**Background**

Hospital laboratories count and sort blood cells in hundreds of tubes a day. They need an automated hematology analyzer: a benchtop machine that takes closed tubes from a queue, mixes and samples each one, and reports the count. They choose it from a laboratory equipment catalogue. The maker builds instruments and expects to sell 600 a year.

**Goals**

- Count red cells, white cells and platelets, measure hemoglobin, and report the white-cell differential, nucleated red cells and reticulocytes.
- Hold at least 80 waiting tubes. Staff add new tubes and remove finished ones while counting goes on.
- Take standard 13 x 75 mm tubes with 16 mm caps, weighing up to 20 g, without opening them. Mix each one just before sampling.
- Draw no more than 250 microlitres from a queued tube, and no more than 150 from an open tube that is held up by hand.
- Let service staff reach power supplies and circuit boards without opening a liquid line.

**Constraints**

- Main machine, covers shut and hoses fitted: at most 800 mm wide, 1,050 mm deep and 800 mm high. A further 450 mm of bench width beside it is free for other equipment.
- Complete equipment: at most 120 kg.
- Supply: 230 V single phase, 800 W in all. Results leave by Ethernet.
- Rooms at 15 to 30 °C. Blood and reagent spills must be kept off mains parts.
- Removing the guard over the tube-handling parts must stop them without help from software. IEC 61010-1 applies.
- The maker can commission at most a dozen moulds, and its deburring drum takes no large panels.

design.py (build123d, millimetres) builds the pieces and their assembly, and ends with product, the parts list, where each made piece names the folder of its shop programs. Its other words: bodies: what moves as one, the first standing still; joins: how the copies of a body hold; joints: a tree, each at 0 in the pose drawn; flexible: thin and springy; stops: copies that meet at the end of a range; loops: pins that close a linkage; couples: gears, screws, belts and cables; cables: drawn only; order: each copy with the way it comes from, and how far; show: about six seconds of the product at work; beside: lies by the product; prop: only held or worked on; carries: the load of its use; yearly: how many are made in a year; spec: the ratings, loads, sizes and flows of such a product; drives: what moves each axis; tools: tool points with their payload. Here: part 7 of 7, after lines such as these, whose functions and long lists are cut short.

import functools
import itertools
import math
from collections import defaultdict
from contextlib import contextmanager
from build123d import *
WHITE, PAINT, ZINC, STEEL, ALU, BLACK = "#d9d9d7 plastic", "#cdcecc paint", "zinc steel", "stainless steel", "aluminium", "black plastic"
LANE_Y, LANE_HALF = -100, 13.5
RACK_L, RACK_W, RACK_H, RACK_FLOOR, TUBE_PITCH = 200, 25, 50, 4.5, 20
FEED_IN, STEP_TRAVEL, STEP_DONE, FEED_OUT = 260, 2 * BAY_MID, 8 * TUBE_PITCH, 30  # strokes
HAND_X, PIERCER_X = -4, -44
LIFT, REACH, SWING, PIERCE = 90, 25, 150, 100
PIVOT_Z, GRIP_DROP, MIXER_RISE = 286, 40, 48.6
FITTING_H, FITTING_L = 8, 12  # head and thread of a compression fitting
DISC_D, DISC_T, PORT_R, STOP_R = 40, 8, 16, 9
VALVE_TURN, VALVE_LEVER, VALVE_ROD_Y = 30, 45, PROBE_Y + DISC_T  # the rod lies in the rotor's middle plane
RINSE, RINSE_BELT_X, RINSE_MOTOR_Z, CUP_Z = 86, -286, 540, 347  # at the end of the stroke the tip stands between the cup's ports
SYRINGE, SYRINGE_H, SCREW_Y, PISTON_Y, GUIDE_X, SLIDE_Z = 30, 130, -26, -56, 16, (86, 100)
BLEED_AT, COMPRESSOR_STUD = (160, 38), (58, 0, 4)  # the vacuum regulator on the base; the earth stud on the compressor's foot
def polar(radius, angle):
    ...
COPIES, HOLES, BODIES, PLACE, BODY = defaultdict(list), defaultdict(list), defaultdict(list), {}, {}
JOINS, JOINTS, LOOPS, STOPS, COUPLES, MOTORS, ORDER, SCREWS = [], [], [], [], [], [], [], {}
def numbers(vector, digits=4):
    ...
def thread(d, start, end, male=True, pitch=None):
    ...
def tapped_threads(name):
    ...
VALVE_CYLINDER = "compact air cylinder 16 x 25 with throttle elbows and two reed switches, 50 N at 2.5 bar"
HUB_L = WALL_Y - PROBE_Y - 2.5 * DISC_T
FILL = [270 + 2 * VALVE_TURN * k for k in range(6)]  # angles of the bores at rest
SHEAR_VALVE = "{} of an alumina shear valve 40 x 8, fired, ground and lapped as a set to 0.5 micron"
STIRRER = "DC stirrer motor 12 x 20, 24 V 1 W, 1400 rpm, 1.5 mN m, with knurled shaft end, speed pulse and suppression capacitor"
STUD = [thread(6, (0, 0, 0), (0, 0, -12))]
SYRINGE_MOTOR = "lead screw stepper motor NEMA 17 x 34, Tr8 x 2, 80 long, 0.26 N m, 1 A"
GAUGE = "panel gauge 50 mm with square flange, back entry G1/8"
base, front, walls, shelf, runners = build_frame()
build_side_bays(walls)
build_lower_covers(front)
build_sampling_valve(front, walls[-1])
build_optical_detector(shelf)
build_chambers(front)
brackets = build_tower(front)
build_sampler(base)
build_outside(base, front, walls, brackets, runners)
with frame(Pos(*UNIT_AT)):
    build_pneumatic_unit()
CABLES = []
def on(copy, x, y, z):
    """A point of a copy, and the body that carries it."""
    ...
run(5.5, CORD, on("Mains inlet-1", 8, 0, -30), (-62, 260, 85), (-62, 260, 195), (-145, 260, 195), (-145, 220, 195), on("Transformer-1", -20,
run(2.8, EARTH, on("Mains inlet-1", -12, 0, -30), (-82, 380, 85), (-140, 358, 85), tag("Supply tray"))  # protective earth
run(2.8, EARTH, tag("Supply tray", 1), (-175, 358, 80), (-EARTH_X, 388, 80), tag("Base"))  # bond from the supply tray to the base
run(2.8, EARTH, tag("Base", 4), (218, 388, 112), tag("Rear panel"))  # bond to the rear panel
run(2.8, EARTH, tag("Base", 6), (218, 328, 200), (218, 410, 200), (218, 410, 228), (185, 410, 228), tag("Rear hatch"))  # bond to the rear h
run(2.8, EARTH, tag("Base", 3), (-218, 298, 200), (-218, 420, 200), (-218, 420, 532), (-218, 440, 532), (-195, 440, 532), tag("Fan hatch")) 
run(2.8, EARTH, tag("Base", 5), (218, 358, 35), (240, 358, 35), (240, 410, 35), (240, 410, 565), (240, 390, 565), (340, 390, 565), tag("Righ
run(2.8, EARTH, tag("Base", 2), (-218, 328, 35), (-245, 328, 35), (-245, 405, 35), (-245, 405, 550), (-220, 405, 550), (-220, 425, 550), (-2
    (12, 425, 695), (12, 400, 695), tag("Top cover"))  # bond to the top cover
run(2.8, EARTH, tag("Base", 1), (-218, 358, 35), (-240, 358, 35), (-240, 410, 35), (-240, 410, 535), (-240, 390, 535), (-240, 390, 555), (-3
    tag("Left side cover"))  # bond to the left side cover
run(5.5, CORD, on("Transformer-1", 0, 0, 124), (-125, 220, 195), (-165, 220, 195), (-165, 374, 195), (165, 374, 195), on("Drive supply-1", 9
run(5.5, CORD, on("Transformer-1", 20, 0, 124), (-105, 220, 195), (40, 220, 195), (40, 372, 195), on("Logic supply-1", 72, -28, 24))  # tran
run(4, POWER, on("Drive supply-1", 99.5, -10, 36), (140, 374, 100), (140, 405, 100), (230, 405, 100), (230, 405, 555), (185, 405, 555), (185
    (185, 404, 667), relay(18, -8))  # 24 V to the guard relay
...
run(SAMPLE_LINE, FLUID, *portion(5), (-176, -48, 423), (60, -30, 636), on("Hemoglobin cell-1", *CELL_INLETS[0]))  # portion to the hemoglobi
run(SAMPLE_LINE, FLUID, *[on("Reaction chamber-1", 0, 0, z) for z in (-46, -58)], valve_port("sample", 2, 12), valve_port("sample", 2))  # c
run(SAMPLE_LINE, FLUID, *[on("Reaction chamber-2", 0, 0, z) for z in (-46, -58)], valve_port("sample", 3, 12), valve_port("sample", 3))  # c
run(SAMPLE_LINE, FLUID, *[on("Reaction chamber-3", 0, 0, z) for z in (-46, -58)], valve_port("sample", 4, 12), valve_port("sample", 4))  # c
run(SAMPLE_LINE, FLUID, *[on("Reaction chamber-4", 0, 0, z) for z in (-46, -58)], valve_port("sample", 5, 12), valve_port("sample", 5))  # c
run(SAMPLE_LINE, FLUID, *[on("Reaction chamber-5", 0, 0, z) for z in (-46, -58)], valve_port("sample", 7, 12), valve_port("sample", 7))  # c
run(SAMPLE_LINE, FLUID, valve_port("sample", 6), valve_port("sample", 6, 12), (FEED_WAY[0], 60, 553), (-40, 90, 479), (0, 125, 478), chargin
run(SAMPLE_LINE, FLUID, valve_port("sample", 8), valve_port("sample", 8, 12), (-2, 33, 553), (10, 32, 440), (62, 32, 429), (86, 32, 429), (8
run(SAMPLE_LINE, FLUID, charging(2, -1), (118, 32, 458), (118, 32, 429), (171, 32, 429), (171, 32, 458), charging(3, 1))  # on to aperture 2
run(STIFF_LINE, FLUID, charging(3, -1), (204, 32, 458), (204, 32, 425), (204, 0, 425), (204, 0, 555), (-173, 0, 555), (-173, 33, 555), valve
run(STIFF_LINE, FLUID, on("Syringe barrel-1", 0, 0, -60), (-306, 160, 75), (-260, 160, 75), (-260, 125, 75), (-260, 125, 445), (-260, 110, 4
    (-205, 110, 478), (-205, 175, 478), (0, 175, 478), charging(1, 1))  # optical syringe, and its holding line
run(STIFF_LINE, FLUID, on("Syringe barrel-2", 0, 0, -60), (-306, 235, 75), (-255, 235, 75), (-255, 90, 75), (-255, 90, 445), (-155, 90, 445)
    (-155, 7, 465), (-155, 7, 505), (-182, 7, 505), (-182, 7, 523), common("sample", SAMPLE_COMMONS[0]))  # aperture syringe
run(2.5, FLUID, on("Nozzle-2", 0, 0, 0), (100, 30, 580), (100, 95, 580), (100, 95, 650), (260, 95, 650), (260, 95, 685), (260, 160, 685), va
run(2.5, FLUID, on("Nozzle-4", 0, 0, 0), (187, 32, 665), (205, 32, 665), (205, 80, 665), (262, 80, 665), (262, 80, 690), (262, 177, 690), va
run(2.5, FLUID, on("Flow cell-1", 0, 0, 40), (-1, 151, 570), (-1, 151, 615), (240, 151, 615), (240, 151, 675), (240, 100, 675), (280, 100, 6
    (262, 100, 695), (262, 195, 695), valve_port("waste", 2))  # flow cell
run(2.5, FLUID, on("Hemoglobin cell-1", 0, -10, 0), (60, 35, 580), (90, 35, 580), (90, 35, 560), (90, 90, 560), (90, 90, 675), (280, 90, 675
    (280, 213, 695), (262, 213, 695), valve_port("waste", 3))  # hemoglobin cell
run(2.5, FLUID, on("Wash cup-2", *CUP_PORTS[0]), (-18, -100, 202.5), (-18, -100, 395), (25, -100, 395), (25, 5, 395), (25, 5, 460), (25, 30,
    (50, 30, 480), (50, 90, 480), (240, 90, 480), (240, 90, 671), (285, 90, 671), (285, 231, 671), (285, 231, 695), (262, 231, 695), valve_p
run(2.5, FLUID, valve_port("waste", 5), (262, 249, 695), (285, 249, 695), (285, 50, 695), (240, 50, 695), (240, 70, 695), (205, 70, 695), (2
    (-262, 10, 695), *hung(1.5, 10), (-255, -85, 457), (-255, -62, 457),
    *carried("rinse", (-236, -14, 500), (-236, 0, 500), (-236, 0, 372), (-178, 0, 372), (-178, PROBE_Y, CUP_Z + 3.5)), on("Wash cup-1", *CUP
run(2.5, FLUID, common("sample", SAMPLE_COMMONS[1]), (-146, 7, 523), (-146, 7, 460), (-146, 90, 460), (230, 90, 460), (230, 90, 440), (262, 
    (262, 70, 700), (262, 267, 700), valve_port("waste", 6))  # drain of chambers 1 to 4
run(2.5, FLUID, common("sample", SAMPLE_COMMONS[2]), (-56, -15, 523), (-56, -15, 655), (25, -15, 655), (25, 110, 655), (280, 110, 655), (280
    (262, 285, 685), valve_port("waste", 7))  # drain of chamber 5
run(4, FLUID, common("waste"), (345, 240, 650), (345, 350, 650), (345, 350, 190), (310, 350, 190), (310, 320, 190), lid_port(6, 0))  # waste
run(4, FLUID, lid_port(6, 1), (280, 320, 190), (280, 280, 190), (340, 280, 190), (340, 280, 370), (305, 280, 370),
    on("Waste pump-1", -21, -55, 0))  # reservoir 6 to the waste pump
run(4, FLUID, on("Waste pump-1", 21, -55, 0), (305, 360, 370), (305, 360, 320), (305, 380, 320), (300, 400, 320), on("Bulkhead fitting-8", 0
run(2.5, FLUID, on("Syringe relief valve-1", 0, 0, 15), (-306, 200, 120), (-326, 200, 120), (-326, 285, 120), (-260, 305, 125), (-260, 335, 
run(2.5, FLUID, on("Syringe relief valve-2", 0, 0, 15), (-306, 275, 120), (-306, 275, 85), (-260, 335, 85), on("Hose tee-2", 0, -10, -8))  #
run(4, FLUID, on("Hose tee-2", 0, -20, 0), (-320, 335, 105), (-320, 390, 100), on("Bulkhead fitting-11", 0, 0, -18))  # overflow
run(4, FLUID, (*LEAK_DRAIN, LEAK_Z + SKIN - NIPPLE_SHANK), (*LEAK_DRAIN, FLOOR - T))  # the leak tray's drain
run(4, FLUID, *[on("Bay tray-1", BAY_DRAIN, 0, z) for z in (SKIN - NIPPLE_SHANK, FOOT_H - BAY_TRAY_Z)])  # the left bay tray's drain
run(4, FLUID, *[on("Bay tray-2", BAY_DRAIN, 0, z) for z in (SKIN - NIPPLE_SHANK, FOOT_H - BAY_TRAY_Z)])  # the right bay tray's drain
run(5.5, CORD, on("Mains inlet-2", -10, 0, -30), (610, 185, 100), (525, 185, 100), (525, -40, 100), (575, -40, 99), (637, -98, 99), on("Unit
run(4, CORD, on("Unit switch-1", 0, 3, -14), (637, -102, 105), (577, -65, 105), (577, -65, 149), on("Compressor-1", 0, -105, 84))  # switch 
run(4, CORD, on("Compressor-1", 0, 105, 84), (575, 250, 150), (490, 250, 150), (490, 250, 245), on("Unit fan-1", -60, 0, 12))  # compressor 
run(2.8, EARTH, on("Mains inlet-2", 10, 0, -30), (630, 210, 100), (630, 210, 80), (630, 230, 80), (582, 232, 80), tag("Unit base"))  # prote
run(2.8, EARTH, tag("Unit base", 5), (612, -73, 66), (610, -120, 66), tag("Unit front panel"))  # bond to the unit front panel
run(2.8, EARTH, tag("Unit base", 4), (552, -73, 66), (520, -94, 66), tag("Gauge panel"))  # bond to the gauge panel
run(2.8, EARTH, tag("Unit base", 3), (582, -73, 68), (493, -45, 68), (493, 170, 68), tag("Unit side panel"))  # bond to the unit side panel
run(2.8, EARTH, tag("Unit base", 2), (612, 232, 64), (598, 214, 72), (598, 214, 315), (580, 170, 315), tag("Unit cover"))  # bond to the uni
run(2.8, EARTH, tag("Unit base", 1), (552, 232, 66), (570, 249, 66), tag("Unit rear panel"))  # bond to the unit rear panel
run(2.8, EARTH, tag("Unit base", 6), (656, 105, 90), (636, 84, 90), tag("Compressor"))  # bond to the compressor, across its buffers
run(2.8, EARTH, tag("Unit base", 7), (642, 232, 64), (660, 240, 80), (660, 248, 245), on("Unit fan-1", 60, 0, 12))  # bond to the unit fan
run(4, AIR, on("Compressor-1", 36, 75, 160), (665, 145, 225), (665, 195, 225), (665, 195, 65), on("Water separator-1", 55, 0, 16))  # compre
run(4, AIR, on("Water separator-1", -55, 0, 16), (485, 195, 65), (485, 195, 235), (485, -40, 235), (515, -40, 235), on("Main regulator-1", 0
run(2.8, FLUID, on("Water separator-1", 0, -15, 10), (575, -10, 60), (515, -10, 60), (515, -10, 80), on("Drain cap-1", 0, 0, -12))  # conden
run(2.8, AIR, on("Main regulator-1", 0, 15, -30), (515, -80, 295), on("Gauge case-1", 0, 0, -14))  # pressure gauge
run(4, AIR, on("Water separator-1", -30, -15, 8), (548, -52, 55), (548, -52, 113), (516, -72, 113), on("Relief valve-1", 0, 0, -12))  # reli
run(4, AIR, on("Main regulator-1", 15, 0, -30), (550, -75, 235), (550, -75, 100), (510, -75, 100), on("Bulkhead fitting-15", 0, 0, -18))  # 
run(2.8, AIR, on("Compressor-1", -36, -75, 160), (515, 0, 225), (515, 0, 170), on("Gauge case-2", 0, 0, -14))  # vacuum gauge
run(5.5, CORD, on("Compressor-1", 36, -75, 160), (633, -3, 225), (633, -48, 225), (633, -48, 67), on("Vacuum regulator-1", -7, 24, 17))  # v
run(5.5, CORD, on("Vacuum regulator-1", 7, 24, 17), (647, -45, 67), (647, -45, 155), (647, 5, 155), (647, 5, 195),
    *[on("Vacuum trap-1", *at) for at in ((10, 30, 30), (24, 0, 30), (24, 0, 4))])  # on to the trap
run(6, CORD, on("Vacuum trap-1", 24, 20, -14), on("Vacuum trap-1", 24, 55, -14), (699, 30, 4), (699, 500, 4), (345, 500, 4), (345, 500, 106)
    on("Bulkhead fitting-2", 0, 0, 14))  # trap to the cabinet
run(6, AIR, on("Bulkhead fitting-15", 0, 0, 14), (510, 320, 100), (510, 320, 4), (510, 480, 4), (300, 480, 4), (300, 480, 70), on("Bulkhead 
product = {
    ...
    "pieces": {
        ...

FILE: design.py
        "Valve cylinder rod": {"bought": VALVE_CYLINDER, "material": "stainless steel 304", "finish": "chrome", "grams": 21},
        "Tower plate": {"folder": "tower_plate", "material": "aluminium 6061-T6", "finish": "black paint"},
        "Cylinder bracket": {"folder": "cylinder_bracket", "material": "steel DC01", "finish": ZINC},
        "Cover bracket": {"folder": "cover_bracket", "material": "steel DC01", "finish": ZINC},
        "Cover stay": {"folder": "cover_stay", "material": "steel DC01", "finish": ZINC},
        "Hood switch bracket": {"folder": "hood_switch_bracket", "material": "steel DC01", "finish": ZINC},
        "Cover switch": {"bought": "plunger switch 24 V 1 A, 2 mm of travel, makes after 0.8", "material": "PBT", "finish": BLACK, "grams": 4},
        "Lift bracket": {"folder": "lift_bracket", "material": "steel DC01", "finish": ZINC},
        "Reach plate": {"folder": "reach_plate", "material": "steel DC01", "finish": ZINC},
        "Bearing block": {"folder": "bearing_block", "material": "aluminium 6061-T6", "finish": ALU},
        "Bearing outer ring": {"bought": "BEARING 688"},
        "Bearing inner ring": {"bought": "BEARING 688"},
        "Mixer shaft": {"folder": "mixer_shaft", "material": "stainless steel 303", "finish": STEEL},
        "Shaft spacer": {"bought": "spacer sleeve 8.1 x 10 x 5", "material": "steel", "finish": STEEL, "grams": 1},
        "Hand arm": {"folder": "hand_arm", "material": "aluminium 6061-T6", "finish": ALU},
        "Home flag": {"bought": "ISO2338 3x16"},
        "Hand clip": {"folder": "hand_clip", "material": "stainless spring steel 301", "finish": STEEL, "flexible": True},
        "Piercer arm": {"folder": "piercer_arm", "material": "aluminium 6061-T6", "finish": ALU},
        "Needle": {"folder": "needle", "material": "stainless steel 316", "finish": STEEL},
        "Needle point": {"folder": "needle_point", "material": "stainless steel 316", "finish": STEEL},
        "Probe": {"folder": "probe", "material": "stainless steel 316", "finish": STEEL},
        "Nozzle": {"folder": "nozzle", "material": "stainless steel 316", "finish": STEEL},
        "Tube fitting": {"bought": "compression fitting M6 for 2 mm tube, with swaged ferrule and sealing ring", "material": "stainless steel 316", "finish": STEEL, "grams": 5, "threads": [thread(6, (0, 0, 0), (0, 0, -FITTING_L))]},
        "Wash arm": {"folder": "wash_arm", "material": "aluminium 6061-T6", "finish": ALU},
        "Wash cup": {"folder": "wash_cup", "material": "acrylic", "finish": "clear", "threads": [thread(8, (0, 0, -2), (0, 0, -8))]},
        "Nut M8": {"bought": "ISO4035 M8", "material": "stainless steel 304"},
        "Valve spindle": {"folder": "valve_spindle", "material": "stainless steel 303", "finish": STEEL, "threads": [thread(6, (0, 0, HUB_L + 41), (0, 0, HUB_L + 56))]},
        "Rear disc": {"bought": SHEAR_VALVE.format("rear disc"), "material": "alumina ceramic", "finish": "#efe9d8 plastic", "grams": 37},
        "Front disc": {"bought": SHEAR_VALVE.format("front disc"), "material": "alumina ceramic", "finish": "#efe9d8 plastic", "grams": 37},
        "Valve rotor": {"bought": SHEAR_VALVE.format("rotor"), "material": "alumina ceramic", "finish": "#efe9d8 plastic", "grams": 50},

        "Selector valve": {"bought": "3/2 isolation solenoid valve, 24 V 1.5 W, 20 microlitres, with a ferrule for 2 mm tube", "material": "PPS", "finish": "#b9a88a plastic", "grams": 30},
        "Blood sensor": {"bought": "optical blood and bubble sensor for 1.6 mm tube, 5 V 15 mA", "material": "PBT", "finish": BLACK, "grams": 2},
        "Guide rod": {"bought": "hardened and ground shaft 6 h6 x 132, one end tapped M3", "material": "stainless steel 420", "finish": STEEL, "grams": 29},
        "Stop collar": {"bought": "shaft collar DIN 705, 6 x 12 x 8", "material": "stainless steel 303", "finish": STEEL, "grams": 5},
        "Stop pin": {"bought": "hardened dowel pin 3 m6 x 32, ISO 8734", "material": "stainless steel 420", "finish": STEEL, "grams": 1.8},
        "Lever pin": {"bought": "ISO2338 5x20", "material": "stainless steel 304"},
        "Valve spring": {"folder": "valve_spring", "material": "stainless steel 304", "finish": STEEL},
        "Valve hand nut": {"bought": "DIN466 M6", "material": "stainless steel 304"},
        "Valve yoke": {"folder": "valve_yoke", "material": "aluminium 6061-T6", "finish": ALU},
        "Valve bracket": {"folder": "valve_bracket", "material": "stainless steel 304", "finish": STEEL},
        "Drip tray": {"folder": "drip_tray", "material": "stainless steel 304", "finish": STEEL},
        "Rinse arm": {"folder": "rinse_arm", "material": "stainless steel 304", "finish": STEEL},
        "Hose hanger": {"folder": "hose_hanger", "material": "stainless steel 304", "finish": STEEL},
        "Reaction block": {"folder": "reaction_block", "material": "aluminium 6061-T6", "finish": ALU},
        "Reagent heater": {"bought": "flow-through heater with four PTFE coils of 2 mL, 24 V 20 W, with 41 C thermostat, fuse and thermal fuse", "material": "aluminium", "finish": ALU, "grams": 280},
        "Hose nipple": {"bought": "barbed nipple for 2.5 mm hose, with a plain shank", "material": "stainless steel 316", "finish": STEEL, "grams": 0.2},
        "Disc nipple": {"bought": "barbed nipple of 0.6 bore, with a plain shank 4 long", "material": "stainless steel 316", "finish": STEEL, "grams": 0.2},
        "Fine nipple": {"bought": "barbed nipple of 0.6 bore, with a plain shank 8 long", "material": "stainless steel 316", "finish": STEEL, "grams": 0.3},
        "Tee nipple": {"bought": "barbed tee of 0.6 bore, with a plain shank 8 long", "material": "stainless steel 316", "finish": STEEL, "grams": 0.4},
        "Charging tee": {"bought": "low dead volume tee of 0.6 bore, with two barbs and a ferrule for 2 mm tube", "material": "PPS", "finish": "#b9a88a plastic", "grams": 1},
        "Large hose nipple": {"bought": "barbed nipple for 4 mm hose, with a plain shank", "material": "stainless steel 316", "finish": STEEL, "grams": 0.5},
        "Dip tube": {"bought": "dip tube 4 x 93 with a barbed end", "material": "stainless steel 316", "finish": STEEL, "grams": 6},
        "Syringe relief valve": {"bought": "liquid relief valve 1.5 bar, for 2.5 mm hose", "material": "acrylic", "finish": "clear", "grams": 2},
        "Heater": {"bought": "cartridge heater 6 x 36, 24 V 20 W, with thermistor and thermal fuse", "material": "stainless steel 304", "finish": STEEL, "grams": 7},
        "Reaction chamber": {"folder": "reaction_chamber", "material": "acrylic", "finish": "clear"},
        "Chamber lid": {"folder": "chamber_lid", "material": "acrylic", "finish": "clear"},
        "Stirrer motor": {"bought": STIRRER, "material": "steel", "finish": STEEL, "grams": 12, "threads": [thread(6, (0, 0, 0), (0, 0, -7.5))]},
        "Stirrer shaft": {"bought": STIRRER, "material": "stainless steel 303", "finish": STEEL, "grams": 1},
        "Stirrer nut": {"bought": "thin nut M6, stainless A4", "material": "stainless steel 316", "finish": STEEL, "grams": 1.3, "threads": [thread(6, (0, 0, 0), (0, 0, 3), False)]},
        "Stirrer paddle": {"folder": "stirrer_paddle", "material": "acetal (POM)", "finish": "white plastic"},
        "Manifold": {"folder": "manifold", "material": "acrylic", "finish": "clear"},
        "Sample manifold": {"folder": "sample_manifold", "material": "acrylic", "finish": "clear"},
        "Manifold back": {"folder": "manifold_back", "material": "acrylic", "finish": "clear"},
        "Solenoid valve": {"bought": "2/2 isolation cartridge solenoid valve M6 with its seals, normally shut, 24 V 1.5 W", "material": "stainless steel 316", "finish": "dark grey paint", "grams": 38, "threads": STUD},
        "Sample valve": {"bought": "2/2 isolation cartridge solenoid valve M6 of low dead volume, with its seals, normally shut, 24 V 1.5 W", "material": "stainless steel 316", "finish": "dark grey paint", "grams": 38, "threads": STUD},
        "Air valve": {"bought": "3/2 cartridge solenoid valve M6 with its seals, normally venting through its top, 24 V 1.5 W", "material": "steel", "finish": "dark grey paint", "grams": 38, "threads": STUD},
        "Open air valve": {"bought": "3/2 cartridge solenoid valve M6 with its seals, normally open, 24 V 1.5 W", "material": "steel", "finish": "dark grey paint", "grams": 38, "threads": STUD},
        "Blanking plug": {"bought": "blanking plug for an M6 valve cavity, with its seals", "material": "PP", "finish": "white plastic", "grams": 2, "threads": STUD},
        "Dosing plate": {"folder": "dosing_plate", "material": "acrylic", "finish": "clear"},
        "Stain plate": {"folder": "stain_plate", "material": "acrylic", "finish": "clear"},
        "Pump back": {"folder": "pump_back", "material": "acrylic", "finish": "clear"},
        "Pump head": {"bought": "pair of check valves M6 with sealing ring, inlet with two barbs and one cap", "material": "PP", "finish": "white plastic", "grams": 3, "threads": STUD},
        "Diaphragm": {"folder": "diaphragm", "material": "rubber EPDM", "finish": "black rubber"},
        "Stain diaphragm": {"folder": "stain_diaphragm", "material": "rubber EPDM", "finish": "black rubber"},
        "Pump washer": {"bought": "large washer ISO7093 M4, 12 x 1", "material": "stainless steel 304", "finish": STEEL, "grams": 0.8},
        "Reservoir shelf": {"folder": "reservoir_shelf", "material": "stainless steel 304", "finish": STEEL},
        "Reservoir": {"folder": "reservoir", "material": "acrylic", "finish": "clear"},
        "Reservoir lid": {"folder": "reservoir_lid", "material": "acrylic", "finish": "clear"},
        "Lid seal": {"bought": "ORING 50x1.5"},
        "Check valve": {"bought": "check valve for 4 mm hose", "material": "acrylic", "finish": "clear", "grams": 2},
        "Waste pump": {"bought": "diaphragm liquid pump 24 V 3 W, 0.3 L/min, sucks against 0.5 bar, with suppression capacitor", "material": "PPS", "finish": "dark grey paint", "grams": 90},
        "Sheath pump": {"bought": "diaphragm liquid pump 24 V 3 W, 0.3 L/min, self-priming, delivers against 1 bar, with pulse damper and suppression capacitor", "material": "PPS", "finish": "dark grey paint", "grams": 100},
        "Hose tee": {"bought": "hose tee 4 to 2 x 2.5 mm, on a foot", "material": "PP", "finish": "white plastic", "grams": 2},
        "Float switch": {"bought": "float switch M8 with sealing ring, 24 V 0.1 A", "material": "PP", "finish": "white plastic", "grams": 8, "threads": [thread(8, (0, 0, 0), (0, 0, 9))]},
        "Air regulator": {"bought": "precision air regulator, 0.2 to 2 bar, self-relieving, with reverse flow", "material": "zinc", "finish": "dark grey paint", "grams": 150},
        "Syringe frame": {"folder": "syringe_frame", "material": "stainless steel 304", "finish": STEEL},
        "Syringe motor": {"bought": SYRINGE_MOTOR, "material": "laminated steel", "finish": "black paint", "grams": 220},
        "Lead screw": {"bought": SYRINGE_MOTOR, "material": "stainless steel 304", "finish": STEEL, "grams": 30},
        "Lead nut": {"bought": SYRINGE_MOTOR, "material": "brass", "finish": "brass", "grams": 14},
        "Syringe slide": {"folder": "syringe_slide", "material": "acetal (POM)", "finish": "white plastic"},
        "Piston": {"folder": "piston", "material": "stainless steel 316", "finish": STEEL},
        "Syringe barrel": {"folder": "syringe_barrel", "material": "acrylic", "finish": "clear"},
        "Piston seal": {"bought": "ORING 6x1.5"},
        "Aperture chamber": {"folder": "aperture_chamber", "material": "acrylic", "finish": "clear"},
        "Aperture": {"bought": "ruby aperture 75 micron in an 8 mm disc", "material": "ruby", "finish": "#b0203a plastic", "grams": 0.2},
        "Aperture seal": {"bought": "ORING 3x1.5"},
        "Electrode": {"bought": "platinum electrode 2 x 15", "material": "platinum-plated titanium", "finish": STEEL, "grams": 0.3},
        "Detector shield": {"folder": "detector_shield", "material": "stainless steel 304", "finish": STEEL},
        "Hemoglobin cell": {"folder": "hemoglobin_cell", "material": "acrylic", "finish": "clear"},
        "Hemoglobin lamp": {"bought": "LED lamp 555 nm, 5 mm, 20 mA", "material": "epoxy", "finish": "green plastic", "grams": 0.5},
        "Hemoglobin receiver": {"bought": "silicon photodiode, 5 mm", "material": "epoxy", "finish": BLACK, "grams": 0.5},
        "Optical base": {"folder": "optical_base", "material": "aluminium 6061-T6", "finish": "black paint"},
        "Optic mount": {"folder": "optic_mount", "material": "aluminium 6061-T6", "finish": "black paint"},
        "Centring mount": {"folder": "centring_mount", "material": "aluminium 6061-T6", "finish": "black paint"},
        "Spring plunger": {"bought": "spring plunger M4 x 14, 2 mm of travel, 6 to 16 N", "material": "stainless steel 303", "finish": STEEL, "grams": 1, "threads": [thread(4, (0, 0, -1), (0, 0, -14))]},
        "Optical lid": {"folder": "optical_lid", "material": "aluminium 5052-H32", "finish": "black paint"},
        "Laser": {"bought": "laser diode module 633 nm 5 mW, 16 x 40, 5 V", "material": "brass", "finish": "brass", "grams": 35},
        "Lens": {"bought": "achromat lens in a 16 x 24 barrel", "material": "glass", "finish": "black paint", "grams": 12},
        "Photodiode": {"bought": "forward scatter photodiode with preamplifier, 16 x 20, 12 V", "material": "aluminium", "finish": ALU, "grams": 10},
        "Dichroic mirror": {"bought": "dichroic mirror in a 16 mm ring", "material": "glass", "finish": "clear", "grams": 3},
        "Filter": {"bought": "band-pass filter in a 16 mm ring", "material": "glass", "finish": "#b03030 plastic", "grams": 3},
        "Pinhole": {"folder": "pinhole", "material": "aluminium 6061-T6", "finish": "black paint"},
        "Photomultiplier": {"bought": "side-on photomultiplier module 28 mm with high-voltage socket, 12 V 1 W", "material": "glass", "finish": "dark grey paint", "grams": 120},
        "Flow cell": {"bought": "quartz sheath flow cell 0.25 mm with its nozzle and holder", "material": "glass", "finish": "clear", "grams": 30},
        "Beam stop": {"folder": "beam_stop", "material": "stainless steel 304", "finish": "black paint"},
        "Rubber mount": {"bought": "rubber buffer 20 x 15, M4 male and female", "material": "rubber", "finish": "black rubber", "grams": 12, "threads": [thread(4, (0, 0, 0), (0, 0, -6))]},
        "Unit base": {"folder": "unit_base", "material": "steel DC01", "finish": "black paint"},
        "Unit cover": {"folder": "unit_cover", "material": "steel DC01", "finish": PAINT},
        "Unit side panel": {"folder": "unit_side_panel", "material": "steel DC01", "finish": PAINT},
        "Unit front panel": {"folder": "unit_front_panel", "material": "steel DC01", "finish": "#d9d9d7 paint"},
        "Gauge panel": {"folder": "gauge_panel", "material": "steel DC01", "finish": "#77704f paint"},
        "Unit rear panel": {"folder": "unit_rear_panel", "material": "steel DC01", "finish": PAINT},
        "Unit foot": {"bought": "anti-vibration foot 30 x 48 with an M6 stud", "material": "rubber", "finish": "black rubber", "grams": 45, "threads": [thread(6, (0, 0, 0), (0, 0, 8))]},
        "Compressor": {"bought": "oil-free piston compressor and vacuum pump, 230 V 200 W, 3 and -0.4 bar continuous, with thermal cut-out and earth stud", "material": "aluminium", "finish": "dark grey paint", "grams": 7000,
                       "threads": [thread(4, COMPRESSOR_STUD, numbers(Vector(COMPRESSOR_STUD) + (0, 0, 7)))]},
        "Lead clip": {"bought": "screw-on cable clip with M4 insert", "material": "PA6", "finish": "white plastic", "grams": 3},
        "Vacuum regulator": {"bought": "bleed-type vacuum regulator with inlet filter, set to -0.4 bar, passing the pump's whole flow", "material": "zinc", "finish": "dark grey paint", "grams": 140},
        "Water separator": {"bought": "water separator with automatic drain and compression fittings for a 6 mm cooling coil", "material": "aluminium", "finish": ALU, "grams": 260},
        "Cooling coil": {"folder": "cooling_coil", "material": "copper", "finish": "copper"},
        "Gauge case": {"bought": GAUGE, "material": "steel", "finish": "#3a3830 paint", "grams": 90},
        "Gauge dial": {"bought": GAUGE, "material": "aluminium", "finish": "white paint", "grams": 5},
        "Main regulator": {"bought": "panel air regulator, 0.5 to 4 bar, with locking knob", "material": "PA6", "finish": BLACK, "grams": 170},
        "Relief valve": {"bought": "air relief valve 2.8 bar, passing the compressor's whole flow, M10 bush", "material": "brass", "finish": "dark grey paint", "grams": 25, "threads": [thread(10, (0, 0, 0), (0, 0, -12), pitch=0.75)]},
        "Drain cap": {"bought": "drain cock with a knurled cap, M10 bush", "material": "PP", "finish": "#cfc6a8 plastic", "grams": 14, "threads": [thread(10, (0, 0, 0), (0, 0, -12), pitch=0.75)]},
        "Unit switch": {"bought": "lit push switch 230 V 6 A, M10 bush", "material": "PC", "finish": "chrome", "grams": 14, "threads": [thread(10, (0, 0, 0), (0, 0, -14), pitch=0.75)]},
        "Vacuum trap": {"bought": "vacuum trap with float valve, 40 x 75 bowl", "material": "PC", "finish": "#dcdcd8 plastic", "grams": 90},
        **{name: {"bought": size, "material": "stainless steel 304"} for name, size in SCREWS.items()},
    },
    "bodies": dict(BODIES),
    "joins": JOINS,
    "joints": JOINTS,
    "loops": LOOPS,
    "stops": STOPS,
    "couples": COUPLES,
    "drives": MOTORS,
    "tools": [{"on": "Hand clip-1", "at": [HAND_X, LANE_Y + 5, PIVOT_Z - GRIP_DROP], "payload_kg": 0.02}],

    "cables": CABLES,
    "order": ORDER,
    "beside": ["Unit base-1"],
    "carries": [{"on": ["Deck-1"], "newtons": 20}],
    "show": [
        {"move": {"mixing swing": SWING, "feed-in": FEED_IN / 2, "rinse": RINSE, "optical syringe": SYRINGE}, "seconds": 1},
        {"move": {"mixing swing": 0, "feed-in": FEED_IN - 20, "rinse": 0, "aperture syringe": SYRINGE}, "seconds": 1},
        {"move": {"hand lift": -LIFT, "piercer": PIERCE, "feed-in": 0, "feed-out": -FEED_OUT, "hood": 75}, "seconds": 1.2},
        {"move": {"sampling valve": VALVE_TURN, "hand lift": 0, "piercer": 0, "feed-out": 0, **{f"stirrer {k + 1}": 720 for k in range(5)}}, "seconds": 1},
        {"move": {"hand reach": -REACH, "step": -TUBE_PITCH, "optical syringe": 0, "aperture syringe": 0, "sampling valve": 0}, "seconds": 1},
        {"move": {"hand reach": 0, "step": -6 * TUBE_PITCH, "hood": 0}, "seconds": 1.2},
    ],
    # 93 kg for the cabinet with its sampler and 15.5 kg for the pneumatic unit
    "spec": {"grams": 108500, "size": [None, 912, 711], "volts": 230, "watts": 800, "hot": {"Heater-1": 45, "Heater-2": 45, "Reagent heater-1": 41},
             "flows": [{"of": "water", "bar": 0.7, "bore": 0.6, "open": {"sampling valve": 0}, "shut": {"sampling valve": VALVE_TURN},  # blood
                        **{mouth: on("Front disc-1", *polar(PORT_R, -angle), 1)[:3] for mouth, angle in (("in", FILL[0]), ("out", FILL[-1]))}}]},
}
for name, piece in product["pieces"].items():
    if tapped_threads(name) and ("bought" in piece or name in ("Wash arm", "Aperture chamber", "Piercer arm")):
        piece["threads"] = piece.get("threads", []) + tapped_threads(name)
